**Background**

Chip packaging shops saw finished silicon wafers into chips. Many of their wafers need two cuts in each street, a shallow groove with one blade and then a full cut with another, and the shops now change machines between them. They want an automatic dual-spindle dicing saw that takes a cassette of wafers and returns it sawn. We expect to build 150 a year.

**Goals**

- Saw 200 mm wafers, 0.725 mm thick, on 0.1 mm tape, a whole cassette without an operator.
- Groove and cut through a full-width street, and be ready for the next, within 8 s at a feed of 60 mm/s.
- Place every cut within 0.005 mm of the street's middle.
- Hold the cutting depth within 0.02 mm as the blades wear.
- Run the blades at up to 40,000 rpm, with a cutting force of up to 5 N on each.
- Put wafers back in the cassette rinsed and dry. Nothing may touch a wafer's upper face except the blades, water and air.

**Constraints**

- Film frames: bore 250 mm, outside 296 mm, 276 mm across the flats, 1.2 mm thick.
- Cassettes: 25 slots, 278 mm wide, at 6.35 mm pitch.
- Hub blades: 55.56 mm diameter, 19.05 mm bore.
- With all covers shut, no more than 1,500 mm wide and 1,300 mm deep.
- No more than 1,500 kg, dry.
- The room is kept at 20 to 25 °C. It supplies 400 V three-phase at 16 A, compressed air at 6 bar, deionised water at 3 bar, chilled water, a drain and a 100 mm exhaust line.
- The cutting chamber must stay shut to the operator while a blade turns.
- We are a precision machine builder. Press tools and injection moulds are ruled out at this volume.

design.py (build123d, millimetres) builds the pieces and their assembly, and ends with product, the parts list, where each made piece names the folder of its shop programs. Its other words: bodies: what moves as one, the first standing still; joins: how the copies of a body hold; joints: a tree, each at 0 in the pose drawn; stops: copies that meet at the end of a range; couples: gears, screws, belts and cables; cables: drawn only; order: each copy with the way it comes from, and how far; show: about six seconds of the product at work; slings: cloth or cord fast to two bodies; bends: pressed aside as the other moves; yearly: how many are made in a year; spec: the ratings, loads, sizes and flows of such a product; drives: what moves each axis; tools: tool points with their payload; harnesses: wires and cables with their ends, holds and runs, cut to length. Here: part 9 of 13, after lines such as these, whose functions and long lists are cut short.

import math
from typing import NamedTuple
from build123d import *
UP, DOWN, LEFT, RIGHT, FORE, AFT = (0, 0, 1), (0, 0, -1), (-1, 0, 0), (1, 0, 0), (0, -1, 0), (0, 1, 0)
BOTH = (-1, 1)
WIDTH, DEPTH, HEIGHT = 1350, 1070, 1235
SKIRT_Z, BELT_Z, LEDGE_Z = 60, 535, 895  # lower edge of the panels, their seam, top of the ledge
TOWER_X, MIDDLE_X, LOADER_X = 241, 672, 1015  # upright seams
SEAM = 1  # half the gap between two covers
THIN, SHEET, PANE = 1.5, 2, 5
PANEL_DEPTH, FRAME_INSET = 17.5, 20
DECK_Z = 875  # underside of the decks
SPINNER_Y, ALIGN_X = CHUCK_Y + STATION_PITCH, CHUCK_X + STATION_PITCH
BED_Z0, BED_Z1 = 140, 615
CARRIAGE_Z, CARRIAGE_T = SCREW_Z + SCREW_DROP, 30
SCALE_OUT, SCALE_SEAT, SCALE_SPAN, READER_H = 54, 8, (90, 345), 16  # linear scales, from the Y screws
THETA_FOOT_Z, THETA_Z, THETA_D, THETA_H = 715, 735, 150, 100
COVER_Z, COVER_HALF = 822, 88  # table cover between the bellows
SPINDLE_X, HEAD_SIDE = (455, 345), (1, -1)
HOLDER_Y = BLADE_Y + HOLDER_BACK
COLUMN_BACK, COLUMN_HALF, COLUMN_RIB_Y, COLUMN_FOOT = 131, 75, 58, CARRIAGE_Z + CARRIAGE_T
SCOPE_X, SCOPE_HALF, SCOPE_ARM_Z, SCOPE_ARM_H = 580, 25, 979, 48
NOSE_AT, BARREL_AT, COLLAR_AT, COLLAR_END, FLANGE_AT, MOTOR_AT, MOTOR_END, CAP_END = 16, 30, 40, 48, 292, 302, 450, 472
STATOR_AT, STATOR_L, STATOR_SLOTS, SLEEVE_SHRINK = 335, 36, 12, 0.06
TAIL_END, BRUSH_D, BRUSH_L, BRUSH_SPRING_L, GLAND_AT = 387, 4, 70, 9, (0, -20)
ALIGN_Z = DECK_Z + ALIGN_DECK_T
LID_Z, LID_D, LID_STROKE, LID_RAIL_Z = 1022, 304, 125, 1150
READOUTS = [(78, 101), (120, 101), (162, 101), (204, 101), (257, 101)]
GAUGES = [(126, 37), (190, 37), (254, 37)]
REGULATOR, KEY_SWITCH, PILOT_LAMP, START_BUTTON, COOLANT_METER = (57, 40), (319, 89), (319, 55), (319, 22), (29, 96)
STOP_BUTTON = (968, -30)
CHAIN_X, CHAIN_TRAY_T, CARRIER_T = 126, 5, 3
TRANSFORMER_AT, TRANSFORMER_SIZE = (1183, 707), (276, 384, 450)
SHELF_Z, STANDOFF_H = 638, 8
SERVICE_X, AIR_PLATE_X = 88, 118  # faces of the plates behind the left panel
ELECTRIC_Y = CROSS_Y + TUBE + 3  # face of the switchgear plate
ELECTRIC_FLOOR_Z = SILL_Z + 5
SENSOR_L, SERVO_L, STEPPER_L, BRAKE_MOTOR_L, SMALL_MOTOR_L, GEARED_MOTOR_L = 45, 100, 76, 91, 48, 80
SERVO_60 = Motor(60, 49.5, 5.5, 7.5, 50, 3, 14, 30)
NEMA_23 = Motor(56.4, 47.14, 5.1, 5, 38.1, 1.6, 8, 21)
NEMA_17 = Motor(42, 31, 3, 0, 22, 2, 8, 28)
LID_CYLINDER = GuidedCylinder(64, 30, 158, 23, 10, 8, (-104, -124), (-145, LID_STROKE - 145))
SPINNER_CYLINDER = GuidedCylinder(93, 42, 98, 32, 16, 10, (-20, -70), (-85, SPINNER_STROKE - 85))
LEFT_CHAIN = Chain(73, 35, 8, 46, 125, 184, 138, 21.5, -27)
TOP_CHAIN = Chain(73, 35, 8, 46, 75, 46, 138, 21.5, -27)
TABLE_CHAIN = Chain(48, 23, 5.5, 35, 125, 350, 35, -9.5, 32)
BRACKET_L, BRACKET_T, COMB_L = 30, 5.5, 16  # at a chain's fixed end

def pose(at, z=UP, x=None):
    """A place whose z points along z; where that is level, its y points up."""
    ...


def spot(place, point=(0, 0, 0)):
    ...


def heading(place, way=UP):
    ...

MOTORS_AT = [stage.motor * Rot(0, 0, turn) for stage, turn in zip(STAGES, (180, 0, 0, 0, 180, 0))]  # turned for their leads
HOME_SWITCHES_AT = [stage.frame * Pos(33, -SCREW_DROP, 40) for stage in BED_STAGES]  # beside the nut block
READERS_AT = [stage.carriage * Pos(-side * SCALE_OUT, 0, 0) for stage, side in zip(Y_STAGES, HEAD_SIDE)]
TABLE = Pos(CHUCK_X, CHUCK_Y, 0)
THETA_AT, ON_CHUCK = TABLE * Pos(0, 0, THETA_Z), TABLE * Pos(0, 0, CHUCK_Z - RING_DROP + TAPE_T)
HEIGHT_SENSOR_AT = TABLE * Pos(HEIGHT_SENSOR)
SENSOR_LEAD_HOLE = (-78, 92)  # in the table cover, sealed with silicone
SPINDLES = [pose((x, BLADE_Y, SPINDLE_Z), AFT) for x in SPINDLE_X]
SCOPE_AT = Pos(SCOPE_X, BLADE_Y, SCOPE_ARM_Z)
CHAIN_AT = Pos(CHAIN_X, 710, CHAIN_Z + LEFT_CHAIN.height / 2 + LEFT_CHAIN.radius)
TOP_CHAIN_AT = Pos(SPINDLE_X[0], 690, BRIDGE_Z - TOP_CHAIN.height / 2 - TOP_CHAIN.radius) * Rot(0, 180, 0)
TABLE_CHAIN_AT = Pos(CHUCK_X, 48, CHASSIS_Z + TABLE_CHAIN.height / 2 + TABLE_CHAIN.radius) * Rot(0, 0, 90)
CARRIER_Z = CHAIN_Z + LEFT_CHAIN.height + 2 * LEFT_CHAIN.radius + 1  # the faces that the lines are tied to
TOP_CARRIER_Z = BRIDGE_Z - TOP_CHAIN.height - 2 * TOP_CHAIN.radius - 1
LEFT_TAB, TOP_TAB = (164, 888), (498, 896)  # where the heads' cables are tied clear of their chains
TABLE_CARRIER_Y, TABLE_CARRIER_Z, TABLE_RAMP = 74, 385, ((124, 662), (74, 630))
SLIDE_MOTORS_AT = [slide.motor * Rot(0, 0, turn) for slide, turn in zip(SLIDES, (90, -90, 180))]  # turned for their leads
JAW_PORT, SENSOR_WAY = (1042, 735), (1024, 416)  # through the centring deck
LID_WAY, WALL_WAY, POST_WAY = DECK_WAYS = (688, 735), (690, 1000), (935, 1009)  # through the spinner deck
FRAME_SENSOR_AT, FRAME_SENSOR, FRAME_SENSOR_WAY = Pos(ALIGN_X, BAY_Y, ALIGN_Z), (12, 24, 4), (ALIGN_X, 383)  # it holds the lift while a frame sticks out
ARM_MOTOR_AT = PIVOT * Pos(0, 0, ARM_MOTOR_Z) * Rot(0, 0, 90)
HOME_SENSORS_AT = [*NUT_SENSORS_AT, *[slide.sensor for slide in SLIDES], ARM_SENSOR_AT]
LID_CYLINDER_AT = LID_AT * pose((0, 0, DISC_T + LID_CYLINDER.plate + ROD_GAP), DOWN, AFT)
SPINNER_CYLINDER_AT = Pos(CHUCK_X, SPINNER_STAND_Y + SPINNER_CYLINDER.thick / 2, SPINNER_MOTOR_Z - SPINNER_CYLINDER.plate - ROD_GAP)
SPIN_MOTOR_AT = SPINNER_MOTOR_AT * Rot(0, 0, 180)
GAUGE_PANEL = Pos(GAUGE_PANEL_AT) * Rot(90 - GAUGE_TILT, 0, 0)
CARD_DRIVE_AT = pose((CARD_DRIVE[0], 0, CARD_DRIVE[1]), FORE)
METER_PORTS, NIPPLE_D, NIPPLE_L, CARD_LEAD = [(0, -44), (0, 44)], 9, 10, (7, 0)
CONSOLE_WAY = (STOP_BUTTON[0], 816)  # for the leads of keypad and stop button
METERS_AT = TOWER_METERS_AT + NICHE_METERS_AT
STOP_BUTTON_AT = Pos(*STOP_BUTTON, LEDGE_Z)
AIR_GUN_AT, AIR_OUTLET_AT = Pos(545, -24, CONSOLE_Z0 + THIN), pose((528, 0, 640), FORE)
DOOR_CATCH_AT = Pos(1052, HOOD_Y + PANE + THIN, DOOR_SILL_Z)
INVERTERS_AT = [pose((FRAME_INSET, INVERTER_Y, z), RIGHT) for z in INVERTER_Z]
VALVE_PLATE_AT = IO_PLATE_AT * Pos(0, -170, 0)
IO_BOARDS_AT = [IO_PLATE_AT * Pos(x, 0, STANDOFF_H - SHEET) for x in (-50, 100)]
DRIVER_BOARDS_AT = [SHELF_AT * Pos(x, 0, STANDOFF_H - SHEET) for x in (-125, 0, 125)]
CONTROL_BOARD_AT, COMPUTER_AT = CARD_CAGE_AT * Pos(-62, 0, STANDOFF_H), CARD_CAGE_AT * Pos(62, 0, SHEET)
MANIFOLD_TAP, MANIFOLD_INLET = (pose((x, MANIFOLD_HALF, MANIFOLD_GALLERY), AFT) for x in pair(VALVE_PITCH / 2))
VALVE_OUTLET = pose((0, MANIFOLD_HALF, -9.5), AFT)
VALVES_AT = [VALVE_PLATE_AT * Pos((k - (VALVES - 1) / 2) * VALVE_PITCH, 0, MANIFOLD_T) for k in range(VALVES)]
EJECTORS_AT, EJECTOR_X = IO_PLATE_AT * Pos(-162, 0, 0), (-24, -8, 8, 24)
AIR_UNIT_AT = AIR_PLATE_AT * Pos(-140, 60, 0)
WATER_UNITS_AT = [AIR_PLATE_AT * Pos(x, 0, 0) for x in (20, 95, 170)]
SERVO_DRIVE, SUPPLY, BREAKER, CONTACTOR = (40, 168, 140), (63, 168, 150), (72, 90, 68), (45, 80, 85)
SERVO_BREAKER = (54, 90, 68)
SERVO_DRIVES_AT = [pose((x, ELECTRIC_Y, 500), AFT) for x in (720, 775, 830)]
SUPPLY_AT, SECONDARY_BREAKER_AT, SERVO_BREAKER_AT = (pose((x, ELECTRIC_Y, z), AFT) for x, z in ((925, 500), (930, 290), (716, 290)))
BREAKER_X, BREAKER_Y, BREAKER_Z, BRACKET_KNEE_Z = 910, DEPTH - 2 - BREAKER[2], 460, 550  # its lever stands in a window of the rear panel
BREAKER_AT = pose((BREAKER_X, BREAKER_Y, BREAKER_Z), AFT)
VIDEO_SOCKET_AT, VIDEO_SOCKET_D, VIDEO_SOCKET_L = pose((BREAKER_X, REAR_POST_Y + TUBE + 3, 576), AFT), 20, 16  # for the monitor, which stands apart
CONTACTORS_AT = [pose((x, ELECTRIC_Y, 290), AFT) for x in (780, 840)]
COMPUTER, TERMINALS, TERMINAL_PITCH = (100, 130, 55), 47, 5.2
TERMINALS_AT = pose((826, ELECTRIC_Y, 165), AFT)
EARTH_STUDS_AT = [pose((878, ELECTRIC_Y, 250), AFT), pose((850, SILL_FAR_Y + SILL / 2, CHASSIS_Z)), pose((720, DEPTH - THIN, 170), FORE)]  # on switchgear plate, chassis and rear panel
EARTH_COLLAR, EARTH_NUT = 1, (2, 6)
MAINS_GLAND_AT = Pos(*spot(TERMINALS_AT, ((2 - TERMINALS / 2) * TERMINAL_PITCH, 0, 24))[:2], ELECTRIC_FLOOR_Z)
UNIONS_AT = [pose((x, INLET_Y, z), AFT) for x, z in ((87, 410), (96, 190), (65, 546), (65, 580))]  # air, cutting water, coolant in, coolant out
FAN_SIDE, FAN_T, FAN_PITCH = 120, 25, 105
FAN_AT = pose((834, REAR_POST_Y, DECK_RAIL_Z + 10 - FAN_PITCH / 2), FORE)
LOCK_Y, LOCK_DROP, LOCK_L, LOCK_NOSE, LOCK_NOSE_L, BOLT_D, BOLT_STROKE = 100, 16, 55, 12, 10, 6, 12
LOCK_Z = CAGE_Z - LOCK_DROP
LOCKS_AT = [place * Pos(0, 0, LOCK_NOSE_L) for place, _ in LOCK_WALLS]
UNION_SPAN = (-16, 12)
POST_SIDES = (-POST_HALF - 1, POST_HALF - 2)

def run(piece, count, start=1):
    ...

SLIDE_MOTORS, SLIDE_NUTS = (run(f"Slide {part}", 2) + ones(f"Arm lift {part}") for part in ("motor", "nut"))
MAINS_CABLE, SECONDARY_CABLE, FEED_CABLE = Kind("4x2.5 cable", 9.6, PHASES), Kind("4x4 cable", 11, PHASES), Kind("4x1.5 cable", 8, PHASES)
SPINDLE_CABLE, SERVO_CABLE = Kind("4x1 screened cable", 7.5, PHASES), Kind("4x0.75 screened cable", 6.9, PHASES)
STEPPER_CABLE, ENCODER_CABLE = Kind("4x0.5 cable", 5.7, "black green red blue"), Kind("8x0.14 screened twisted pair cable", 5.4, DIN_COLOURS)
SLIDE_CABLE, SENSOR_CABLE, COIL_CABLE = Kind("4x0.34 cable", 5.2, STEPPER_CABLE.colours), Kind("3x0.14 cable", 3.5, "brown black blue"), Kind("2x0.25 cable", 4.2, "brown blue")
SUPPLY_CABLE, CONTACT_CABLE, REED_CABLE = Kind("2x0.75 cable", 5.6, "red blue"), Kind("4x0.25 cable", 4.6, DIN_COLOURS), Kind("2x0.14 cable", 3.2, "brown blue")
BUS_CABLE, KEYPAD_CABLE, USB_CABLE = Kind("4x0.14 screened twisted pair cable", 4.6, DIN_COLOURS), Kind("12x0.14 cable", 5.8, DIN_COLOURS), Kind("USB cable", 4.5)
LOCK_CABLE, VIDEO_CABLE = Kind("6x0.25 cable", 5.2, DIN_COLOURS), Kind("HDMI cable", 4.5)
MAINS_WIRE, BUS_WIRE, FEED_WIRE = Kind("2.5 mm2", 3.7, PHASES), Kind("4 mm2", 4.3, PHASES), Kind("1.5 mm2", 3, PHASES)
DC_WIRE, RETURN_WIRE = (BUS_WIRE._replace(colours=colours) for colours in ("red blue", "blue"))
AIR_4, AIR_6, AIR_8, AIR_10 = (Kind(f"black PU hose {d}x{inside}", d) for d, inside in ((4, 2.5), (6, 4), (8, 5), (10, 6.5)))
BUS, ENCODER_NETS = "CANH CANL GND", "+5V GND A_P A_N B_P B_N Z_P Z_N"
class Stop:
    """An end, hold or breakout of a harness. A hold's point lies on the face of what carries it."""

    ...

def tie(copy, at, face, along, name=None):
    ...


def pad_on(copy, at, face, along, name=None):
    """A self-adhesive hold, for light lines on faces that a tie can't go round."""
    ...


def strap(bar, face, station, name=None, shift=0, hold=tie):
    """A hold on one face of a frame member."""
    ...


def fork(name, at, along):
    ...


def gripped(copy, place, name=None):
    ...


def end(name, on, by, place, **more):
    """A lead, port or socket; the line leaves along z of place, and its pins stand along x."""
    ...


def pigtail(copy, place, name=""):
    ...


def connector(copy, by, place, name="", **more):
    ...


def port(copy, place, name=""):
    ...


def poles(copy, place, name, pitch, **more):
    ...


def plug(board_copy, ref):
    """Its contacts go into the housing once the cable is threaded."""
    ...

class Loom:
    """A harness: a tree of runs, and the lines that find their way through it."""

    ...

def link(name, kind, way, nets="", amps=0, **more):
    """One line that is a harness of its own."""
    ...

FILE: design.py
def through(chain, x, name=None):
    """A lane of a drag chain, x off its middle: from the tie on its strain relief to the tie on the carrier."""
    copy, place, carrier, z, face, back = {
        LEFT_CHAIN: ("Drag chain-1", CHAIN_AT, "Chain carrier-1", CARRIER_Z, DOWN, -8),
        TOP_CHAIN: ("Top chain-1", TOP_CHAIN_AT, "Top carrier-1", TOP_CARRIER_Z, UP, -4),
        TABLE_CHAIN: ("Table chain-1", TABLE_CHAIN_AT, "Table carrier-1", TABLE_CARRIER_Z, UP, 12),
    }[chain]
    stagger = 4 if x else -4
    comb = spot(place, (x, chain.fixed + BRACKET_L + COMB_L / 2 + stagger, BRACKET_T + 3 - chain.radius - chain.height / 2))
    moving = (*spot(place, (x, chain.moving + back + stagger, 0))[:2], z)
    return [tie(copy, comb, heading(place), heading(place, FORE)), chain, spot(place), tie(carrier, moving, face, heading(place, FORE), name)]


def io_tab(y, z, name=None):
    return tie("IO plate-1", (SERVICE_X, y, z), LEFT, AFT, name)


def valve_tab(y, z, name=None):
    return tie("Valve plate-1", (SERVICE_X, y, z), LEFT, AFT, name)


def air_tab(y, z, name=None):
    return tie("Air plate-1", (AIR_PLATE_X, y, z), LEFT, AFT, name)


def behind(plate, y, z):
    return tie(plate, (SERVICE_X + SHEET, y, z), RIGHT, AFT)


def on_wall(y, z, along, name=None):
    return tie("Arm wall-1", (MIDDLE_X + PANE, y, z), RIGHT, along, name)


LID_ARM_RUN = Vector(-77.5, 268, 0).normalized()


def along_lid_arm(z, name):
    return [tie("Lid arm-1", Vector(815, 622, z) + LID_ARM_RUN * far, tuple(LID_ARM_RUN.cross(Vector(UP))), LID_ARM_RUN, label) for far, label in ((235, None), (70, name))]


def on_floor(x, y, along, name=None):
    return tie("Electric plate-1", (x, y, ELECTRIC_FLOOR_Z), UP, along, name)


def on_sill(lane):
    return [strap("Front sill", UP, x, shift=lane - 2, hold=pad_on) for x in (200, 330)]


def up_table(lane, x, name=None):
    """Through the table's chain and up its carrier."""
    high, low = (Vector(x, *corner) for corner in TABLE_RAMP)
    slope = (high - low).normalized()
    uprights = [tie("Table carrier-1", (x, TABLE_CARRIER_Y, z), FORE, UP) for z in (480, 580)]
    return [*through(TABLE_CHAIN, lane), (x + 22, 56 + lane, 412), *uprights, (x, TABLE_CARRIER_Y - 3, low.Z + 3), tie("Table carrier-1", (high + low) / 2, tuple(Vector(RIGHT).cross(slope)), slope, name)]


def outlet(place, motor, length, offset=0):
    return place * (pose((offset, motor.side / 2 + 6, 7 - length), AFT) if motor is NEMA_17 else pose((motor.side / 2 + 8, offset, 10 - length), RIGHT))


def dial(at, depth, offset=(0, 0)):
    """On the back of an instrument in the gauge panel."""
    return GAUGE_PANEL * Pos(at) * pose((*offset, -depth), DOWN)


ELBOW_MOUTH = pose((18.5, 0, 12), RIGHT)
TERMINAL_GROUPS = {"inverter 1": 4, "inverter 2": 4, "drives": 4, **{f"motors {k}": 2 for k in (1, 2, 3)}, **{f"24 V {k}": 2 for k in range(1, 8)},
                   "supply": 3, "secondary": 4, "primary": 4, "inlet": 4}  # poles, from the left
FUSED_POLES = {group: count - 1 for group, count in TERMINAL_GROUPS.items() if group.startswith(("inverter", "motors", "24 V", "supply"))}  # all but PE or 0 V


def pole_x(group, pole):
    before = sum(list(TERMINAL_GROUPS.values())[: list(TERMINAL_GROUPS).index(group)])
    return ((TERMINALS + 1) / 2 - before - pole) * TERMINAL_PITCH


def terminal(group, side, *used):
    """A group's poles, or those that are used. Cables end on the strip's lower side, the cabinet's wires on its upper side."""
    name = " ".join([group, *map(str, used), "above" if side == UP else "below"])
    used = used or range(1, TERMINAL_GROUPS[group] + 1)
    return poles("Terminal strip-1", TERMINALS_AT * pose((pole_x(group, sum(used) / len(used)), side[2] * 24, 24), (0, side[2], 0), LEFT), name, TERMINAL_PITCH)


def entry(place, size, side, depth, x=0):
    """On the top or bottom of a unit on the switchgear plate."""
    return place * pose((-x, side[2] * size[1] / 2, depth), (0, side[2], 0), LEFT)


def jumper(name, kind, first, second, nets, amps, *corners):
    """Single wires in the cabinet. They leave each terminal upright, and cross over at the first and last corner's height."""
    rise, fall = ((stop.at.X, stop.at.Y, corner[2]) for stop, corner in ((first, corners[0]), (second, corners[-1])))
    link(name, kind, [first, rise, *[corner for corner in corners if corner[0]], fall, second], nets, amps, after="Control board-1")


def level(z):
    return (None, None, z)


def contactor_poles(k, side, fourth=False):
    return poles(f"Contactor-{k}", entry(CONTACTORS_AT[k - 1], CONTACTOR, side, 55, 15 if fourth else -5), "pole 4" if fourth else "poles 1 to 3", 10)


def breaker_poles(copy, place, size, line_side=UP):
    return [poles(copy, entry(place, size, (0, 0, way * line_side[2]), 36), name, 18) for way, name in ((1, "line"), (-1, "load"))]


def earth(k, out):
    place = EARTH_STUDS_AT[k - 1]
    return end(f"Earth stud-{k}", f"Earth stud-{k}", "ring M5", pose(spot(place, (0, 0, EARTH_COLLAR)), out, heading(place)))


# Mains
INLET_X, STRIP_Y, _ = spot(MAINS_GLAND_AT)
link("Mains cord", MAINS_CABLE, [end("building", None, "open", pose((INLET_X, DEPTH - 5, 8), FORE)), (INLET_X, 880, 8), (INLET_X, 835, 28), gripped("Mains gland-1", MAINS_GLAND_AT * Pos(0, 0, 8)), terminal("inlet", DOWN)],
     "L1 L2 L3 PE", 10)
for group, kind, x, y, nets, amps in (("primary", MAINS_CABLE, 1130, 915, "U1 V1 W1 PE", 10), ("secondary", SECONDARY_CABLE, 1210, 950, "R S T PE", 20)):
    socket = poles("Transformer-1", pose((x, TRANSFORMER_AT[1] + TRANSFORMER_SIZE[1] / 2, 200), AFT), group, 10)
    link(f"Transformer {group}", kind, [below := terminal(group, DOWN), (below.at.X, STRIP_Y + 14, 94), on_floor(below.at.X, y - 30, AFT), (965, y + 25, 140), (x - 50, y + 45, 190), socket], nets, amps)
BREAKER_LINE, BREAKER_LOAD = breaker_poles("Main breaker-1", BREAKER_AT, BREAKER)
SECONDARY_LINE, SECONDARY_LOAD = breaker_poles("Secondary breaker-1", SECONDARY_BREAKER_AT, BREAKER)
SERVO_LINE, SERVO_LOAD = breaker_poles("Servo breaker-1", SERVO_BREAKER_AT, SERVO_BREAKER, DOWN)
INLET = Loom("Breaker feed", "Control board-1", cover="orange sleeve")  # live with the breaker off
INLET.lay(terminal("inlet", UP), (INLET_X, STRIP_Y, 208), (INLET_X, 905, 208), (INLET_X, 905, 370), (INLET_X, 985, 385), pad_on("Breaker bracket-1", (935, BREAKER_Y - 3, 440), FORE, UP),
          (935, 992, 490), (958, 988, 530), (958, 1036, 530), (BREAKER_X, 1036, 530), BREAKER_LINE)
INLET.line(MAINS_WIRE, "Terminal strip-1 inlet above", BREAKER_LINE.name, "L1 L2 L3", 10)
INLET.line(MAINS_WIRE, "Terminal strip-1 inlet above", [earth(1, DOWN), (878, 808, 215), (INLET_X, 815, 215), "Terminal strip-1 inlet above"], "- - - PE")
link("Chassis earth", BUS_WIRE, [below := terminal("supply", DOWN, 3), (below.at.X, STRIP_Y + 14, 100), on_floor(below.at.X, 900, AFT), (850, 975, 134), earth(2, FORE)], "PE")
link("Panel earth", MAINS_WIRE, [below := terminal("drives", DOWN, 4), (below.at.X, STRIP_Y + 14, 100), on_floor(below.at.X, 945, AFT), (730, 985, 138), (685, 1040, 160), (685, 1062, 170), earth(3, LEFT)], "PE")
jumper("Breaker to transformer", MAINS_WIRE, BREAKER_LOAD, terminal("primary", UP, 1, 2, 3), "U1 V1 W1", 10, (915, 945, 375), (915, 945, 208))
jumper("Secondary feed", BUS_WIRE, terminal("secondary", UP, 1, 2, 3), SECONDARY_LINE, "R S T", 20, (896, 885, 212), (930, 885, 365))
SECONDARY = Loom("Contactor feed", "Control board-1")
SECONDARY.lay(SECONDARY_LOAD, (930, 839, 222), (835, 858, 222), CONTACTOR_INLET := contactor_poles(2, DOWN))
SECONDARY.line(BUS_WIRE, SECONDARY_LOAD.name, CONTACTOR_INLET.name, "R0 S0 T0", 20)
SECONDARY.line(BUS_WIRE, CONTACTOR_INLET.name, [below := terminal("supply", DOWN, 1, 2), (below.at.X, STRIP_Y, 116), (860, 875, 116), (835, 875, 200), CONTACTOR_INLET], "R0 S0", 3)
jumper("Contactor bridge", BUS_WIRE, contactor_poles(2, UP), contactor_poles(1, UP), "R1 S1 T1", 17, level(358))
jumper("Drive bus", BUS_WIRE, contactor_poles(1, DOWN), terminal("drives", UP, 1, 2, 3), "R2 S2 T2", 17, level(228), level(212))
jumper("Supply feed", FEED_WIRE, terminal("supply", UP), poles("Power supply-1", entry(SUPPLY_AT, SUPPLY, DOWN, 40, -12), "in", 7.5), "R0 S0 PE", 3, level(385))
jumper("24 V feed", DC_WIRE, poles("Power supply-1", entry(SUPPLY_AT, SUPPLY, DOWN, 110), "out", 7.5), terminal("24 V 7", UP), "+24V GND", 12, (872, 905, 385), (872, 905, 208))
jumper("Motor supply feed", DC_WIRE, poles("Power supply-1", entry(SUPPLY_AT, SUPPLY, DOWN, 75), "second out", 7.5), contactor_poles(2, UP, True), "+24V", 8, level(392))
jumper("Motor supply bridge", DC_WIRE, contactor_poles(2, DOWN, True), contactor_poles(1, UP, True), "MOTOR_BRIDGE", 8, (810, 898, 230), (810, 898, 372))
jumper("Motor supply bus", DC_WIRE, contactor_poles(1, DOWN, True), terminal("motors 3", UP, 1), "MOTOR_SUPPLY", 8, level(228), level(212))
jumper("Motor supply return", RETURN_WIRE, poles("Power supply-1", entry(SUPPLY_AT, SUPPLY, DOWN, 75, -15), "second return", 7.5), terminal("motors 3", UP, 2), "GND", 8, (880, 915, 378), (815, 915, 208))
jumper("Servo breaker feed", BUS_WIRE, terminal("inverter 1", UP, 1, 2, 3), SERVO_LINE, "R2 S2 T2", 5, level(208), level(226))
SERVO_FEED = Loom("Servo drive feed", "Control board-1")
SERVO_INLETS = [poles(f"Servo drive-{k}", entry(place, SERVO_DRIVE, DOWN, 24), "supply", 7.5) for k, place in enumerate(SERVO_DRIVES_AT, 1)]
SERVO_FEED.lay(SERVO_LOAD, SERVO_INLETS[0])
SERVO_FEED.line(FEED_WIRE, SERVO_LOAD.name, SERVO_INLETS[0].name, "R2 S2 T2", 5)
SERVO_FEED.line(FEED_WIRE, SERVO_INLETS[0].name, [terminal("inverter 2", UP), (735, STRIP_Y, 208), (738, 898, 214), (738, 898, 380), (720, STRIP_Y, 392), SERVO_INLETS[0]], "- - - PE")
for first, second in zip(SERVO_INLETS, SERVO_INLETS[1:]):
    SERVO_FEED.line(FEED_WIRE, first.name, [second, (second.at.X, second.at.Y, 380), (first.at.X, first.at.Y, 380), first], "R2 S2 T2 PE", 3.5)

# Servo motors and the feeds of the inverters
POWER = Loom("Drives")
POWER.lay(on_floor(725, 900, AFT, "strip"), (700, 975, 115), strap("Rear middle post", FORE, 230), strap("Rear middle post", FORE, 400, "post"), (634, 1007, 464),
          strap("Rear cable bar", DOWN, 540), strap("Rear cable bar", DOWN, 340, "inverters"), strap("Rear cable bar", DOWN, 210), (125, 1000, 483),
          air_tab(920, 480), air_tab(730, 480), air_tab(560, 480, "left bay"))
POWER.lay("left bay", behind("IO plate-1", 420, 520), x_motor := behind("IO plate-1", 280, 520))
POWER.lay("left bay", (108, 485, 484), (106, 478, 420), (100, 450, 360), behind("Valve plate-1", 390, 350), behind("Valve plate-1", 130, 350), (100, 62, 330), (92, 40, 275),
          strap("Front left post", RIGHT, 195, shift=5), (80, 38, 146), *on_sill(-12), *up_table(-12, 700, "theta"))
POWER.lay(fork("drives", (740, 965, 345), (-1, 0.5, 0)), (680, 995, 350), "post")
POWER.lay(strap("Middle cable bar", DOWN, 790, "spinner bay"), strap("Middle cable bar", DOWN, 700, "spinner"))
for k, place in enumerate(SERVO_DRIVES_AT, 1):
    for s, kind, name, theta_plug, socket, nets, amps in (
        (-1, SERVO_CABLE, "power", "Mini-Fit 2x2", poles(f"Servo drive-{k}", entry(place, SERVO_DRIVE, DOWN, 70), "motor", 7.5), f"U_{k} V_{k} W_{k} PE", 2.8),
        (1, ENCODER_CABLE, "encoder", "Micro-Fit 2x4", connector(f"Servo drive-{k}", "D-sub 9", entry(place, SERVO_DRIVE, DOWN, 108), "encoder"), ENCODER_NETS, 0.1),
    ):
        motor = (
            [pigtail("Spin motor-1", outlet(SPIN_MOTOR_AT, SERVO_60, SERVO_L, 4 * s), name), 285, (715, 580 - 4 * s, 555), (672, 610, 492), "spinner"],
            [connector("Theta motor-1", theta_plug, THETA_AT * pose((-THETA_D / 2, 0, 22 + 5.5 * s), LEFT), name, after="@theta"), (708, 218, 752 + 5 * s), (700, 135, 690), "theta"],
            [pigtail("Servo motor-1", outlet(MOTORS_AT[0], SERVO_60, SERVO_L, 4 * s), name), (48, 140, 635), (85, 130, 585), (100, 200, 535), x_motor],
        )[k - 1]
        onward = [(700, socket.at.Y - 10, 362 - 15 * s), (660, socket.at.Y - 35, 400), "spinner bay"] if k == 1 else [(socket.at.X - 12, socket.at.Y + 32, 360 - 10 * s), "drives"]
        POWER.line(kind, [socket, *onward], motor, nets, amps)
INVERTER_WAYS = ([(90, 1005, 665)], [(62, 990, 872), tie("Inverter plate-1", (FRAME_INSET, 1006, 790), RIGHT, UP), (60, 1008, 690)])
POWER.lay("inverters", (290, 1048, 482), (225, 1060, 520), pad_on("Inlet plate-1", (145, DEPTH - FRAME_INSET, 603), FORE, (1, 0, -1), "inlet plate"))
for k, (place, way) in enumerate(zip(INVERTERS_AT, INVERTER_WAYS), 1):
    socket = poles(f"Inverter-{k}", place * pose((50, -64, 60), FORE, UP), "supply", 7.5)
    POWER.line(FEED_CABLE, [below := terminal(f"inverter {k}", DOWN), (below.at.X, STRIP_Y + 15, 92), "strip"], [socket, *way, "inlet plate"], "R2 S2 T2 PE", 6)

# Spindle motors
SPINDLE_WAYS = (
    [(85, 795, 1005), (55, 800, 1100), strap("Left top bar", DOWN, 900, hold=pad_on), (70, 1000, 1195), *[strap("Rear top bar", DOWN, x, None, -8, pad_on) for x in (150, 260)], (350, 1000, 1193),
     strap("Left rafter", DOWN, 915, None, 10, pad_on), *through(TOP_CHAIN, 20), 330, (440, 900, 1020), (448, 935, 970), (455, 890, 918)],
    [(75, 800, 745), (45, 790, 680), strap("Waist bar", UP, 890), (40, 965, 636), (72, 1003, 634), (104, 970, 631), *through(LEFT_CHAIN, -20), 420, (135, 930, 890), (225, 970, 895), (320, 915, 910)],
)
for k, (inverter, place, way) in enumerate(zip((2, 1), SPINDLES, SPINDLE_WAYS), 1):
    socket = poles(f"Inverter-{inverter}", INVERTERS_AT[inverter - 1] * pose((-70, 0, 70), LEFT, UP), "motor", 7.5)
    gland, winding = (place * Pos(*GLAND_AT, z) for z in (CAP_END + 12, STATOR_AT + STATOR_L + 12))
    link(f"Spindle {k}", SPINDLE_CABLE, [socket, *way, gripped(f"Spindle gland-{k}", gland), pigtail(f"Stator winding-{k}", winding)], f"SPINDLE{k}_U SPINDLE{k}_V SPINDLE{k}_W PE", 6)

# 24 V, bus, steppers, sensors and the safety chain: one spine from the console round the back to the driver shelf
CONTROL = Loom("Control")
COLUMN_REAR = HOLDER_Y + COLUMN_HALF
SHELF_TIES = [tie("Driver shelf-1", (1115, y, SHELF_Z + SHEET), UP, AFT, name) for y, name in ((875, "shelf 3"), (765, "shelf 2"), (640, "shelf 1"), (545, "shelf end"))]
CONTROL.lay(strap("Latch bar", UP, 290, "switches", 9), strap("Latch bar", UP, 170, "readouts", 9), (110, 44, 520), (82, 50, 537), io_tab(90, 537, "console"), io_tab(215, 537, "IO 2"),
            io_tab(365, 537, "IO 1"), (80, 460, 537), air_tab(545, 529, "left post"), air_tab(720, 529), air_tab(900, 529), (108, 1000, 529), (140, 1035, 545),
            strap("Rear cable bar", UP, 190, "inverters"), strap("Rear cable bar", UP, 280, "head 2 feed"), strap("Rear cable bar", UP, 420, "Y2"), strap("Rear cable bar", UP, 560),
            (600, 1035, 545), (640, 998, 580), (690, 998, 613), *[strap("Cabinet bar", FORE, x, f"cabinet {name}") for x, name in ((730, "left"), (810, "middle"), (885, "board"), (935, "right"))],
            (1040, 998, 613), (1115, 950, 660), *SHELF_TIES,
            (1095, 515, 650), (1035, 512, 635), strap("Split post", AFT, 590, "arm"), strap("Split post", AFT, 470, "lift"), (1015, 508, 430), (975, 508, 430), (988, 380, 440),
            (1006, 360, 495), *[tie("Bay wall-1", (LOADER_X + SEAM - THIN, y, 495), LEFT, AFT, name) for y, name in ((320, None), (110, "door"))],
            (1006, 70, 495), (970, 60, 510), (970, 35, 540), strap("Console post", LEFT, 600), strap("Console post", LEFT, 760), (CONSOLE_WAY[0], 35, CONSOLE_WAY[1]),
            fork("ledge", (CONSOLE_WAY[0], 4, CONSOLE_WAY[1]), FORE))
CONTROL.lay("cabinet right", (985, 998, 613), (985, 1010, 570), strap("Rear split post", LEFT, 520), strap("Rear split post", LEFT, 380, "contactors"), strap("Rear split post", LEFT, 220),
            (988, 1035, 175), (900, 975, 160), (830, 965, 95), on_floor(830, 910, AFT, "strip"))
CONTROL.lay("cabinet board", (848, 992, 622), (880, 950, 715), fork("Control board-1", (890, 895, 720), AFT))
CONTROL.lay("cabinet left", (768, 990, 628), fork("computer", (773, 950, 680), UP))
CONTROL.lay("cabinet left", (680, 1000, 625), (634, 1000, 670), strap("Rear middle post", LEFT, 730, shift=-8), *[strap("Rear middle post", LEFT, z, None, -8, pad_on) for z in (850, 1100)], (610, 1020, 1165),
            (550, 990, 1187), strap("Right rafter", DOWN, 915, None, 6, pad_on), *through(TOP_CHAIN, -20, "chain 1"), (470, 860, 1030), (470, 888, 1017),
            tie("Top carrier-1", (*TOP_TAB, TOP_CARRIER_Z - CARRIER_T), DOWN, RIGHT, "tab 1"), (560, 892, 1016), (594, 865, 1033),
            tie("Top carrier-1", (596, 815, TOP_CARRIER_Z), UP, AFT, "saddle 1"), 228, (596, 710, 1040), tie("Microscope arm-1", (SCOPE_X + 8, 598, SCOPE_ARM_Z + SCOPE_ARM_H / 2), UP, AFT),
            tie("Microscope arm-1", (SCOPE_X, 500, SCOPE_ARM_Z + SCOPE_ARM_H / 2), UP, AFT), tie("Microscope arm-1", (SCOPE_X, 395, SCOPE_ARM_Z + SCOPE_ARM_H / 2), UP, AFT, "microscope"))
CONTROL.lay("head 2 feed", (215, 1035, 555), (190, 1020, 632), (126, 1000, 632), *through(LEFT_CHAIN, 0, "chain 2"), (122, 866, 902), (132, 888, 912), tie("Chain carrier-1", (*LEFT_TAB, CARRIER_Z + CARRIER_T), UP, RIGHT, "tab 2"), (193, 878, 915),
            tie("Chain carrier-1", (195, 836, CARRIER_Z + CARRIER_T), UP, AFT, "saddle 2"), (208, 793, 955), pad_on("Left column-1", (232, COLUMN_REAR, 1040), AFT, UP, "column 2"))
CONTROL.lay("cabinet left", (690, 1003, 625), strap("Rear middle post", RIGHT, 690), strap("Rear middle post", RIGHT, 790), (*WALL_WAY, 835), (*WALL_WAY, 895), on_wall(1000, 940, UP), on_wall(1000, 1020, UP, "lid arm"))
CONTROL.lay("cabinet right", (985, 1003, 625), strap("Rear split post", LEFT, 690), strap("Rear split post", LEFT, 780), (*POST_WAY, 825), fork("deck", (*POST_WAY, 868), UP))
for k, place in enumerate(DRIVER_BOARDS_AT, 1):
    y = place.position.Y
    CONTROL.lay(f"shelf {k}" if k > 1 else "shelf end", (1108, y + 8, 682), fork(f"steppers {k}", (1135, y, 722), RIGHT), fork(f"Driver board-{k}", (1225, y, 722), RIGHT))
for k, place in enumerate(IO_BOARDS_AT, 1):
    y = place.position.Y
    CONTROL.lay(f"IO {k}", (55, y + 15, 540), fork(f"IO board-{k}", (30, y, 500), UP), fork(f"outputs {k}", (30, y, 435), UP))
CONTROL.lay("console", (55, 125, 540), fork("console inputs", (42, 140, 510), UP))


def at_board(board_copy, ref, breakout=None):
    return [plug(board_copy, ref), breakout or board_copy]


def over_plug(board_copy, ref):
    return [socket := plug(board_copy, ref), tuple(socket.at + socket.way * 32)]


def slide_plug(n):
    return connector(SLIDE_MOTORS[n], "JST XH 4", outlet(SLIDE_MOTORS_AT[n], NEMA_17, SMALL_MOTOR_L))


def sensor_lead(k):
    return pigtail(f"Home sensor-{k}", HOME_SENSORS_AT[k - 1] * pose((0, 0, -SENSOR_L), DOWN))


def switch_lead(k):
    return pigtail(f"Home switch-{k}", HOME_SWITCHES_AT[k - 1] * pose((0, 3, -19), DOWN))


BRAKE_WAYS = ([(1100, 430, 301), (1038, 440, 301), (1038, 512, 305), "lift motor"], [(560, 785, 1160), (598, 772, 1070), "saddle 1"], [(250, 785, 1155), "column 2"])
CONTROL.lay("lift", strap("Split post", AFT, 360, "lift motor"))
CONTROL.lay("arm", (1015, 508, 555), (975, 508, 540), strap("Spinner bar", UP, 940, "arm loop"))


def from_brake_motor(k, name, offset):
    return [pigtail(f"Brake motor-{k}", outlet(MOTORS_AT[k + 2], NEMA_23, BRAKE_MOTOR_L, offset), name), *BRAKE_WAYS[k - 1]]


def from_arm_motor(name, offset):
    return [pigtail("Arm motor-1", outlet(ARM_MOTOR_AT, NEMA_17, GEARED_MOTOR_L, offset), name), 240, (915, 405 + offset, 580), (875, 440, 560), (900, 480, 540), "arm loop"]


def from_reader(k, *way):
    """Under the saddle, round its rear edge and up the column's rib."""
    side, x, name = HEAD_SIDE[k - 1], SPINDLE_X[k - 1], ("Right", "Left")[k - 1]
    reader = pigtail(f"Scale reader-{k}", READERS_AT[k - 1] * pose((0, -READER_H / 2, -18), DOWN))
    return [reader, pad_on(f"{name} saddle-1", (reader.at.X, 845, CARRIAGE_Z), DOWN, AFT), (x + 22 * side, 882, 676), (x + 80 * side, 865, 720),
            pad_on(f"{name} column-1", (x + 101 * side, 815, 760), (-side, 0, 0), (0, -1, 1.6)), *way, f"saddle {k}"]


AXES = (  # for each driver board: amps, motor and home sensor of its three axes
    ((2, from_brake_motor(1, "windings", -4), [sensor_lead(1), (1180, 530, 503), (1115, 515, 560), (1115, 515, 648), "shelf end"]),
     (1.7, [slide_plug(2), (1052, 490, 459), (1030, 510, 520), "arm"], [sensor_lead(6), (1040.5, 438, 745), (1065, 475, 745), (1112, 510, 700), (1115, 515, 650), "shelf end"]),
     (1.7, from_arm_motor("windings", -4), [sensor_lead(7), 300, (985, 436, 530), (925, 440, 490), (880, 455, 520), (900, 482, 538), "arm loop"])),
    ((2, [pigtail("Y motor-1", outlet(MOTORS_AT[1], NEMA_23, STEPPER_L)), (600, 1018, 645), (630, 1000, 630), (690, 1000, 616), "cabinet left"],
      [switch_lead(2), (556, 855, 623), (580, 870, 623), (580, 965, 623), (690, 995, 616), "cabinet left"]),
     (2, from_brake_motor(2, "windings", -4), [sensor_lead(2), (622, 720, 980), (600, 772, 1028), "saddle 1"]),
     (1.7, [slide_plug(0), (*POST_WAY, 919), "deck"], None)),
    ((2, [pigtail("Y motor-2", outlet(MOTORS_AT[2], NEMA_23, STEPPER_L)), (350, 1018, 645), (370, 1035, 550), "Y2"],
      [switch_lead(3), (311, 855, 623), (335, 870, 623), (335, 965, 623), (375, 1030, 550), "Y2"]),
     (2, from_brake_motor(3, "windings", -4), [sensor_lead(3), (176, 720, 968), (190, 795, 920), "saddle 2"]),
     (1.7, [slide_plug(1), (711, 1026, 1095), (683, 1000, 1060), "lid arm"], None)),
)
ENCODERS = (
    from_arm_motor("encoder", 4),
    from_reader(1, (552, 790, 840), pad_on("Right column-1", (572, COLUMN_REAR, 905), AFT, UP), (592, 783, 955), (600, 760, 1010)),
    from_reader(2, (247, 797, 825), (200, 784, 862), (187, 778, 900)),
)
for n, (axes, encoder) in enumerate(zip(AXES, ENCODERS), 1):
    driver = f"Driver board-{n}"
    for k, (amps, motor, sensor) in enumerate(axes, 1):
        CONTROL.line(STEPPER_CABLE if amps == 2 else SLIDE_CABLE, at_board(driver, f"J3{k}", f"steppers {n}"), motor, f"END_A_{k} START_A_{k} END_B_{k} START_B_{k}", amps)
        if sensor:
            CONTROL.line(SENSOR_CABLE, at_board(driver, f"J1{k}"), sensor, f"+24V HOME_{k}_24 GND", 0.02)
    CONTROL.line(ENCODER_CABLE, at_board(driver, "J6"), encoder, ENCODER_NETS, 0.1)
    CONTROL.line(COIL_CABLE, at_board(driver, "J21"), from_brake_motor(n, "brake", 4), "+24V BRAKE_COIL", 0.3)
link("Gripper home", SENSOR_CABLE, [*over_plug("Driver board-2", "J13"), (1312, 690, 685), pad_on("Driver shelf-1", (1312, 620, SHELF_Z + SHEET), UP, AFT), (1312, 530, 645), (1290, 510, 775),
                                    *[strap("Upper lift bar", AFT, x, hold=pad_on) for x in (1250, 1110)], (1065, 503, 778), (1060, 503, 815), (1030, 420, 820), (*SENSOR_WAY, 855), (*SENSOR_WAY, 890),
                                    (1021, SENSOR_WAY[1], 907), sensor_lead(4)], "+24V HOME_3_24 GND", 0.02)
link("Lid arm home", SENSOR_CABLE, [*over_plug("Driver board-3", "J13"), (1294, 885, 725), strap("Niche post", LEFT, 780, hold=pad_on), (1294, 930, 825), (1280, 1015, 850),
                                    *[strap("Loader rear bar", FORE, x, hold=pad_on) for x in (1230, 1080)], (1045, 1015, 838), (985, 1015, 838),
                                    *[strap("Rear deck bar", DOWN, x, hold=pad_on) for x in (930, 740)], (697, 1035, 835), (692, 1004, 835), (692, 1004, 900),
                                    *[on_wall(975, z, UP) for z in (960, 1080)], (679, 975, 1112), *[on_wall(y, 1112, AFT) for y in (940, 690, 540)], (680, 482, 1112), (699, 482, 1138.5), sensor_lead(5)],
     "+24V HOME_3_24 GND", 0.02)
CONTROL.lay("shelf 1", (1115, 610, 660), (1125, 565, 745), fork("supplies 1", (1190, 545, 735), RIGHT))
SUPPLY_FORKS = {"Driver board-1": "supplies 1"}

for k, driver in enumerate(run("Driver board", 3), 1):
    CONTROL.line(SUPPLY_CABLE, [below := terminal(f"motors {k}", DOWN), (below.at.X, STRIP_Y, 90), "strip"], at_board(driver, "J5", SUPPLY_FORKS.get(driver)), "MOTOR_SUPPLY GND", 3)
for k, board_copy in enumerate([*run("Driver board", 3), *run("IO board", 2), "Control board-1"], 1):
    CONTROL.line(SUPPLY_CABLE, [below := terminal(f"24 V {k}", DOWN), (below.at.X, STRIP_Y, 90), "strip"], at_board(board_copy, "J1", SUPPLY_FORKS.get(board_copy)), "+24V>SUPPLY GND", 1.5)


def computer(name, by, x, y):
    socket = connector("Computer-1", by, COMPUTER_AT * Pos(x, y, COMPUTER[2]), name)
    return [socket, (socket.at.X, 935, socket.at.Z)]


CONTROL.line(SUPPLY_CABLE, [below := terminal("24 V 7", DOWN), (below.at.X, STRIP_Y, 90), "strip"], [*computer("supply", "pluggable 5.08 2", 0, -20), (778, 1000, 620), "cabinet middle"], "+24V GND", 1.3)
link("Computer to control board", USB_CABLE, [*computer("control", "USB-A", -15, 5), (859, 935, 697), plug("Control board-1", "J5")], amps=0.1)
link("Video", VIDEO_CABLE, [*computer("video", "HDMI", 0, -40), (850, 960, 600), (905, 968, 576), connector("Video socket-1", "HDMI", VIDEO_SOCKET_AT * pose((0, 0, -VIDEO_SOCKET_L), DOWN))], amps=0.05)
CONTROL.line(USB_CABLE, [*computer("drive", "USB-A", 15, 5), "computer"], [connector("Card drive-1", "micro USB", CARD_DRIVE_AT * pose((*CARD_LEAD, 0), DOWN, AFT)), (56, 62, 673), (70, 58, 540), "console"], amps=0.5)
for k, s in enumerate(BOTH, 1):
    camera, light = (pigtail("Microscope-1", SCOPE_AT * pose((4 * s, SCOPE_HALF, z), AFT), f"{name} {k}") for name, z in (("camera", 28), ("light", 35)))
    CONTROL.line(USB_CABLE, [*computer(f"camera {k}", "USB-A", 15 * s, 25), "computer"], [camera, "microscope"], amps=0.3)
    CONTROL.line(COIL_CABLE, at_board("IO board-2", f"J2{6 + k}", "outputs 2"), [light, "microscope"], f"+24V OUT{6 + k}_COIL", 0.15)


def bus_socket(copy, name):
    piece, k = copy.split("-")
    offset = 14 if name == "in" else -14
    place = SERVO_DRIVES_AT[int(k) - 1] * Pos(0, 30 + offset, SERVO_DRIVE[2]) if piece == "Servo drive" else INVERTERS_AT[int(k) - 1] * pose((70, offset, 118), RIGHT)
    socket = connector(copy, "RJ45", place, f"bus {name}")
    return [socket, tuple(socket.at + socket.way * 55)]


link("Bus to Servo drive-3", BUS_CABLE, [*over_plug("Control board-1", "J2"), (838, 900, 630), (830, 998, 590), *bus_socket("Servo drive-3", "in")[::-1]], BUS, 0.05)
for first, second in (("Servo drive-3", "Servo drive-2"), ("Servo drive-2", "Servo drive-1"), ("Inverter-2", "Inverter-1")):
    link(f"Bus to {second}", BUS_CABLE, [*bus_socket(first, "out"), *bus_socket(second, "in")[::-1]], BUS, 0.05)
CONTROL.line(BUS_CABLE, [*bus_socket("Servo drive-1", "out"), (780, 1003, 560), (775, 1003, 610), "cabinet left"],
             [*bus_socket("Inverter-2", "in"), (190, 1030, 940), pad_on("Inverter-1", (158, 980, 790), RIGHT, UP, "inverter side"), (162, 985, 720), (215, 1040, 560), "head 2 feed"], BUS, 0.05)
CONTROL.line(BUS_CABLE, [*bus_socket("Inverter-1", "out"), (225, 1040, 570), "inverters"], at_board("IO board-1", "J2"), BUS, 0.05)
CONTROL.line(BUS_CABLE, at_board("Control board-1", "J3"), at_board("Driver board-3", "J2"), BUS, 0.05)
for first, second in (("IO board-1", "IO board-2"), ("Driver board-3", "Driver board-2"), ("Driver board-2", "Driver board-1")):
    link(f"Bus to {second}", BUS_CABLE, [*over_plug(first, "J3"), *over_plug(second, "J2")[::-1]], BUS, 0.05)

LOCK_PLUGS = [connector(f"Hood lock-{k}", "M8 6", place * pose((0, 0, -LOCK_L), DOWN)) for k, place in enumerate(LOCKS_AT, 1)]
SAFETY_NETS = ("+24V", "PAST_STOP", "PAST_KEY", "PAST_HOOD_1", "PAST_HOOD_2", "GUARDED")
SAFETY_CONTACTS = (
    [poles("Stop button-1", STOP_BUTTON_AT * pose((0, 0, -44), DOWN), "contacts", 5, after="Large panel nut-2"), (*STOP_BUTTON, CONSOLE_WAY[1]), "ledge"],
    [poles("Key switch-1", dial(KEY_SWITCH, 30), "contacts", 5), (385, 38, 685), (385, 42, 560), (330, 44, 485), "switches"],
    [LOCK_PLUGS[0], (130, LOCK_Y, LOCK_Z), *[pad_on("Tower-1", (130, y, HEIGHT - SHEET), DOWN, AFT) for y in (180, 370)], (130, 425, 1229), (35, 425, 1215), (35, 440, 1170),
     *[strap("Left post", FORE, z) for z in (1120, 860, 660)], (35, 466, 590), (75, 460, 545), "left post"],
    [LOCK_PLUGS[1], (1125, LOCK_Y, LOCK_Z), (1125, 150, LOCK_Z), (1026, 160, LOCK_Z), *[pad_on("Partition-1", (LOADER_X + SEAM + PANE, y, LOCK_Z), RIGHT, AFT) for y in (200, 320)],
     (1034, 410, 1215), *[strap("Split top bar", RIGHT, y, hold=pad_on) for y in (490, 730, 950)], (1035, 980, 1213), (1035, 1000, 1180), (997, 1010, 1160),
     *[strap("Rear split post", LEFT, z) for z in (1120, 1000)], (*POST_WAY, 950), "deck"],
    [pigtail("Door catch-1", DOOR_CATCH_AT * pose((-15, 13, 11), LEFT)), (1000, 56, 589), (1000, 75, 500), "door"],
)
SAFETY_PINS = [[net if net == "+24V" else f"{net}_{channel}" for channel in "AB" for net in SAFETY_NETS[k : k + 2]] + ["STILL", "UNLOCK_COIL"] * (contact[0] in LOCK_PLUGS)
               for k, contact in enumerate(SAFETY_CONTACTS)]
for k, (contact, pins) in enumerate(zip(SAFETY_CONTACTS, SAFETY_PINS), 1):
    socket = [*over_plug("Control board-1", f"J3{k}"), (865, 965, 700), (842, 1000, 620), "cabinet middle"] if k in (2, 3) else at_board("Control board-1", f"J3{k}")
    CONTROL.line(LOCK_CABLE if "STILL" in pins else CONTACT_CABLE, socket, contact, " ".join(pins), 0.4)
STILL_PINS = [("+24V", "GND", "+24V", "STILL_1"), ("+24V", "GND", "STILL_1", "STILL")]
for k, (place, way) in enumerate(zip(INVERTERS_AT, ([(205, 1048, 570), "head 2 feed"], [(185, 1035, 900), "inverter side"])), 1):
    socket = poles(f"Inverter-{k}", place * pose((70, -42, 118), RIGHT, UP), "standstill", 5)
    CONTROL.line(CONTACT_CABLE, at_board("Control board-1", f"J4{k}"), [socket, tuple(socket.at + socket.way * 45), *way], " ".join(STILL_PINS[k - 1]), 0.3)
for k, place in enumerate(CONTACTORS_AT, 1):
    coil = poles(f"Contactor-{k}", place * Pos(0, 0, CONTACTOR[2]), "coil and mirror contact", 10)
    CONTROL.line(CONTACT_CABLE, at_board("Control board-1", f"J2{k}"), [coil, (coil.at.X, 935, coil.at.Z), (985, 1025, 320), "contactors"], f"SAFE_{k} MAINS_{k}_COIL +24V DROPPED_{k}", 0.2)
link("Fan", COIL_CABLE, [plug("Control board-1", "J23"), (865, 960, 666), (834, 1007, 700), pigtail("Fan-1", FAN_AT * pose((0, -FAN_SIDE / 2, FAN_T / 2), FORE))], "+24V FAN_COIL", 0.2)
CONTROL.line(KEYPAD_CABLE, at_board("Control board-1", "J6"), [connector("Keypad-1", "JST XH 12", pose((900, -50, LEDGE_Z - 10), DOWN), after="Keypad-1"), (900, -50, 825), (CONSOLE_WAY[0], -50, CONSOLE_WAY[1]), "ledge"],
             " ".join(f"{side}{k}" for side in ("ROW", "COLUMN") for k in range(1, 7)), 0.01)

CONTROL.lay("lid arm", (681, 990, 1050), (681, 950, 1040), (681, 930, 985), *[on_wall(y, 975, AFT) for y in (890, 770)], (681, 738, 985), (681, 738, 1026), on_wall(772, 1036, AFT),
            460, (690, 900, 1036), (720, 980, 1076), (751, 932, 1133), *along_lid_arm(LID_RAIL_Z - 12, "lid"))
REED_SWITCHES = [(copy, place * pose((size.width / 2 - 3, size.thick / 2 + 3, z), RIGHT), state, hold)
                 for copy, size, place, hold in (("Spinner cylinder-1", SPINNER_CYLINDER, SPINNER_CYLINDER_AT, "arm"), ("Lid cylinder-1", LID_CYLINDER, LID_CYLINDER_AT, "lid"))
                 for z, state in zip(size.switches, ("in", "out"))]
for k, (copy, place, state, hold) in enumerate(REED_SWITCHES, 4):
    CONTROL.line(REED_CABLE, at_board("IO board-1", f"J1{k}"), [pigtail(copy, place, state), spot(place, (0, 0, 30)), hold], f"+24V IN{k}_24", 0.01)
link("X home", SENSOR_CABLE, [*over_plug("IO board-1", "J13"), (45, 331, 540), (65, 262, 562), (115, 262, 570), (115, 287, 617), pad_on("Bed-1", (165, 287, BED_Z1), UP, RIGHT), (205, 284, 622), (222, 263, 623), switch_lead(1)], "+24V IN3_24 GND", 0.02)
CONTROL.line(SENSOR_CABLE, at_board("IO board-1", "J18"), [pigtail("Frame sensor-1", FRAME_SENSOR_AT * pose((0, FRAME_SENSOR[1], 2), AFT)), (ALIGN_X, 388, ALIGN_Z + 2), (ALIGN_X, 388, 852),
                                                           pad_on("Centring deck-1", (ALIGN_X, 470, DECK_Z), DOWN, AFT), (1170, 520, 865), (1125, 518, 790), (1115, 515, 650), "shelf end"], "+24V IN8_24 GND", 0.02)
for k, place in enumerate(WATER_UNITS_AT, 1):
    coil = pigtail(f"Water unit-{k}", place * pose((16, -30, 58), RIGHT), "coil")
    way = [(60, coil.at.Y - 22, 320), (45, coil.at.Y - 22, 470), (70, 590, 530), "left post"]
    CONTROL.line(COIL_CABLE, at_board("IO board-1", f"J2{5 + k}", "outputs 1"), [coil, *way], f"+24V OUT{5 + k}_COIL", 0.2)
for k, at in enumerate(READOUTS, 1):
    switch = pigtail(f"Readout-{k}", dial(at, 30, (9, -6)), "switch")
    way = [(switch.at.X, 36, 694), (switch.at.X, 42, 580), *([(215, 44, 485), "readouts"] if k < 4 else [(330, 44, 485), "switches"])]
    CONTROL.line(SENSOR_CABLE, at_board("IO board-2", f"J1{k}", "console inputs"), [switch, *way], f"+24V IN{k}_24 GND", 0.04)
for copy, at, ref, kind, nets in (("Start button-1", START_BUTTON, "J16", COIL_CABLE, "+24V IN6_24"), ("Pilot lamp-1", PILOT_LAMP, "J17", COIL_CABLE._replace(colours="brown - blue"), "+24V - GND")):
    CONTROL.line(kind, at_board("IO board-2", ref, "console inputs"), [back := pigtail(copy, dial(at, 26)), (380, 28, back.at.Z - 8), (375, 40, 560), (330, 44, 485), "switches"], nets, 0.02)
for k, place in enumerate(VALVES_AT):
    board_copy, channel, coil = f"IO board-{1 + (k >= 5)}", 1 + k - 5 * (k >= 5), pigtail(f"Solenoid valve-{k + 1}", place * pose((0, 14, 30), AFT))
    link(f"Valve {k + 1}", COIL_CABLE, [plug(board_copy, f"J2{channel}"), (coil.at.X, coil.at.Y, 320), coil], f"+24V OUT{channel}_COIL", 0.1)
SEALED_AT = spot(TABLE, (*SENSOR_LEAD_HOLE, COVER_Z + 1))
link("Height sensor", SENSOR_CABLE, [plug("IO board-2", "J18"), (50, 111, 469), (50, 70, 450), (58, 65, 345), (54, 25, 325), strap("Front left post", RIGHT, 175, shift=-12), (60, 22, 150), (110, 55, 148), *on_sill(12),
                                     *up_table(12, 734), (734, 160, 715), pad_on("Theta post-1", spot(TABLE, (POST_SIDES[0], 0, THETA_Z)), LEFT, AFT), (740, 275, 738), (760, 320, 790), Stop(None, SEALED_AT, (-1, 0, 2), by="glue", on="Table cover-1"),
                                     (740, 326, 831), (692, 340, 831), pigtail("Height sensor-1", HEIGHT_SENSOR_AT * pose((6, 0, 0), DOWN))], "+24V IN8_24 GND", 0.04)

# Air, vacuum, spindle coolant and the spinner's wash water
TUBES = Loom("Air and coolant")
TUBES.lay(strap("Latch bar", UP, 400, "niche", -6), strap("Latch bar", UP, 255, "gauges", -6), strap("Latch bar", UP, 150, "console", -7), (80, 40, 503), io_tab(105, 508), io_tab(235, 508),
          io_tab(345, 508, "ejector taps"), io_tab(440, 508), air_tab(575, 503, "left post"), air_tab(700, 503, "units"), air_tab(885, 503, "corner"), (115, 980, 510),
          strap("Rear cable bar", FORE, 170, "head 2 feed"), strap("Rear cable bar", FORE, 440, "head 1 feed"), strap("Rear cable bar", FORE, 580), (642, 985, 536),
          strap("Middle cable bar", UP, 920), strap("Middle cable bar", UP, 830, "bay"), strap("Middle cable bar", UP, 620, "spinner"))
TUBES.lay("left post", (72, 492, 488), strap("Left post", RIGHT, 420, "riser", hold=pad_on), (68, 474, 355), valve_tab(420, 335), valve_tab(320, 335, "valves"), valve_tab(215, 335, "front valves"),
          valve_tab(90, 335), (70, 40, 325), strap("Front left post", RIGHT, 185, "table feed", -7), (85, 50, 146), *on_sill(0), *up_table(0, 717, "theta"))
TUBES.lay("head 2 feed", (215, 995, 545), (205, 992, 610), (158, 980, 633), *through(LEFT_CHAIN, 20, "head 2"))
TUBES.lay("head 1 feed", (500, 1005, 560), (590, 1040, 595), strap("Rear middle post", LEFT, 700, shift=8), *[strap("Rear middle post", LEFT, z, None, 8, pad_on) for z in (830, 1110)],
          (600, 1040, 1172), (535, 1010, 1188), strap("Right rafter", DOWN, 935, None, -9, pad_on), *through(TOP_CHAIN, 0, "head 1"))
PLATE_BACK = ELECTRIC_Y - 3
TUBES.lay("bay", (665, 782, 550), tie("Electric plate-1", (696, PLATE_BACK, 620), FORE, UP), tie("Electric plate-1", (696, PLATE_BACK, 770), FORE, UP, "bowl left"),
          tie("Electric plate-1", (770, PLATE_BACK, 832), FORE, RIGHT), tie("Electric plate-1", (880, PLATE_BACK, 832), FORE, RIGHT, "bowl right"), (980, 785, 832),
          strap("Split deck bar", DOWN, 730, "deck", hold=pad_on))
TUBES.lay("bowl left", (690, 745, 835), (*LID_WAY, 876), on_wall(715, 940, UP), (681, 715, 1020), on_wall(760, 1058, AFT), 470, (685, 900, 1056), (715, 985, 1090), (751, 932, 1145), *along_lid_arm(LID_RAIL_Z, "lid arm"))


def air_unit_port(k):
    return port("Air unit-1", AIR_UNIT_AT * pose((80, -9 + 18 * (k % 2), 14 + 17 * (k // 2)), RIGHT), f"outlet {k + 1}")


def from_air_unit(k):
    mouth = air_unit_port(k)
    return [mouth, (mouth.at.X - 10, 775, 450), "units"]


def valve_port(k):
    return port("Manifold-1", VALVES_AT[k - 1] * VALVE_OUTLET, f"outlet {k}")


def ejector_port(k, name):
    side, depth = {"air": (-1, 28), "vacuum": (-1, 12), "tap": (1, 20)}[name]
    return port("Ejector block-1", EJECTORS_AT * pose((EJECTOR_X[k - 1], 22 * side, depth), (0, side, 0)), f"{name} {k}")


def to_console(mouth):
    """From the back of an instrument down to the latch bar."""
    x, y, z = mouth.at
    hold, at = next((hold, at) for hold, at in (("niche", 400), ("gauges", 255), ("console", 150)) if x > at + 20 or at == 150)
    return [mouth, (x, max(y + 24, 18), z - 30), (max(x, at + 45), 26, 540), hold]


def meter_port(k, side):
    return port(f"Flowmeter-{k}", METERS_AT[k - 1] * pose((*METER_PORTS[side], -NIPPLE_L), DOWN), ("in", "out")[side])


def union_port(k):
    return port(f"Inlet union-{k}", UNIONS_AT[k - 1] * pose((0, 0, UNION_SPAN[0]), DOWN))


link("Air inlet", AIR_10, [union_port(1), port("Air unit-1", AIR_UNIT_AT * pose((-80, 0, 31), LEFT), "inlet")])
TUBES.line(AIR_8, from_air_unit(0), [port("Manifold-1", VALVE_PLATE_AT * MANIFOLD_INLET, "inlet"), "valves"])
TUBES.line(AIR_6, from_air_unit(2), to_console(port("Regulator-1", dial(REGULATOR, 30, (-6, 0)), "in")))
TUBES.line(AIR_4, from_air_unit(4), to_console(port("Gauge-2", dial(GAUGES[1], 34))))
TUBES.line(AIR_4, from_air_unit(5), to_console(port("Readout-5", dial(READOUTS[4], 30, (-6, 0)))))
link("Air gun gauge", AIR_4, [port("Regulator-1", dial(REGULATOR, 30, (5, -5)), "gauge"), (160, 22, 636), port("Gauge-1", dial(GAUGES[0], 34))])
link("Air gun supply", AIR_6, [port("Regulator-1", dial(REGULATOR, 30, (4, 5)), "out"), (150, 30, 615), *[pad_on("Console back-1", (x, THIN, 590), AFT, RIGHT) for x in (230, 440)], (515, 42, 615),
                               port("Air outlet-1", AIR_OUTLET_AT * pose((0, 0, -14), DOWN))])
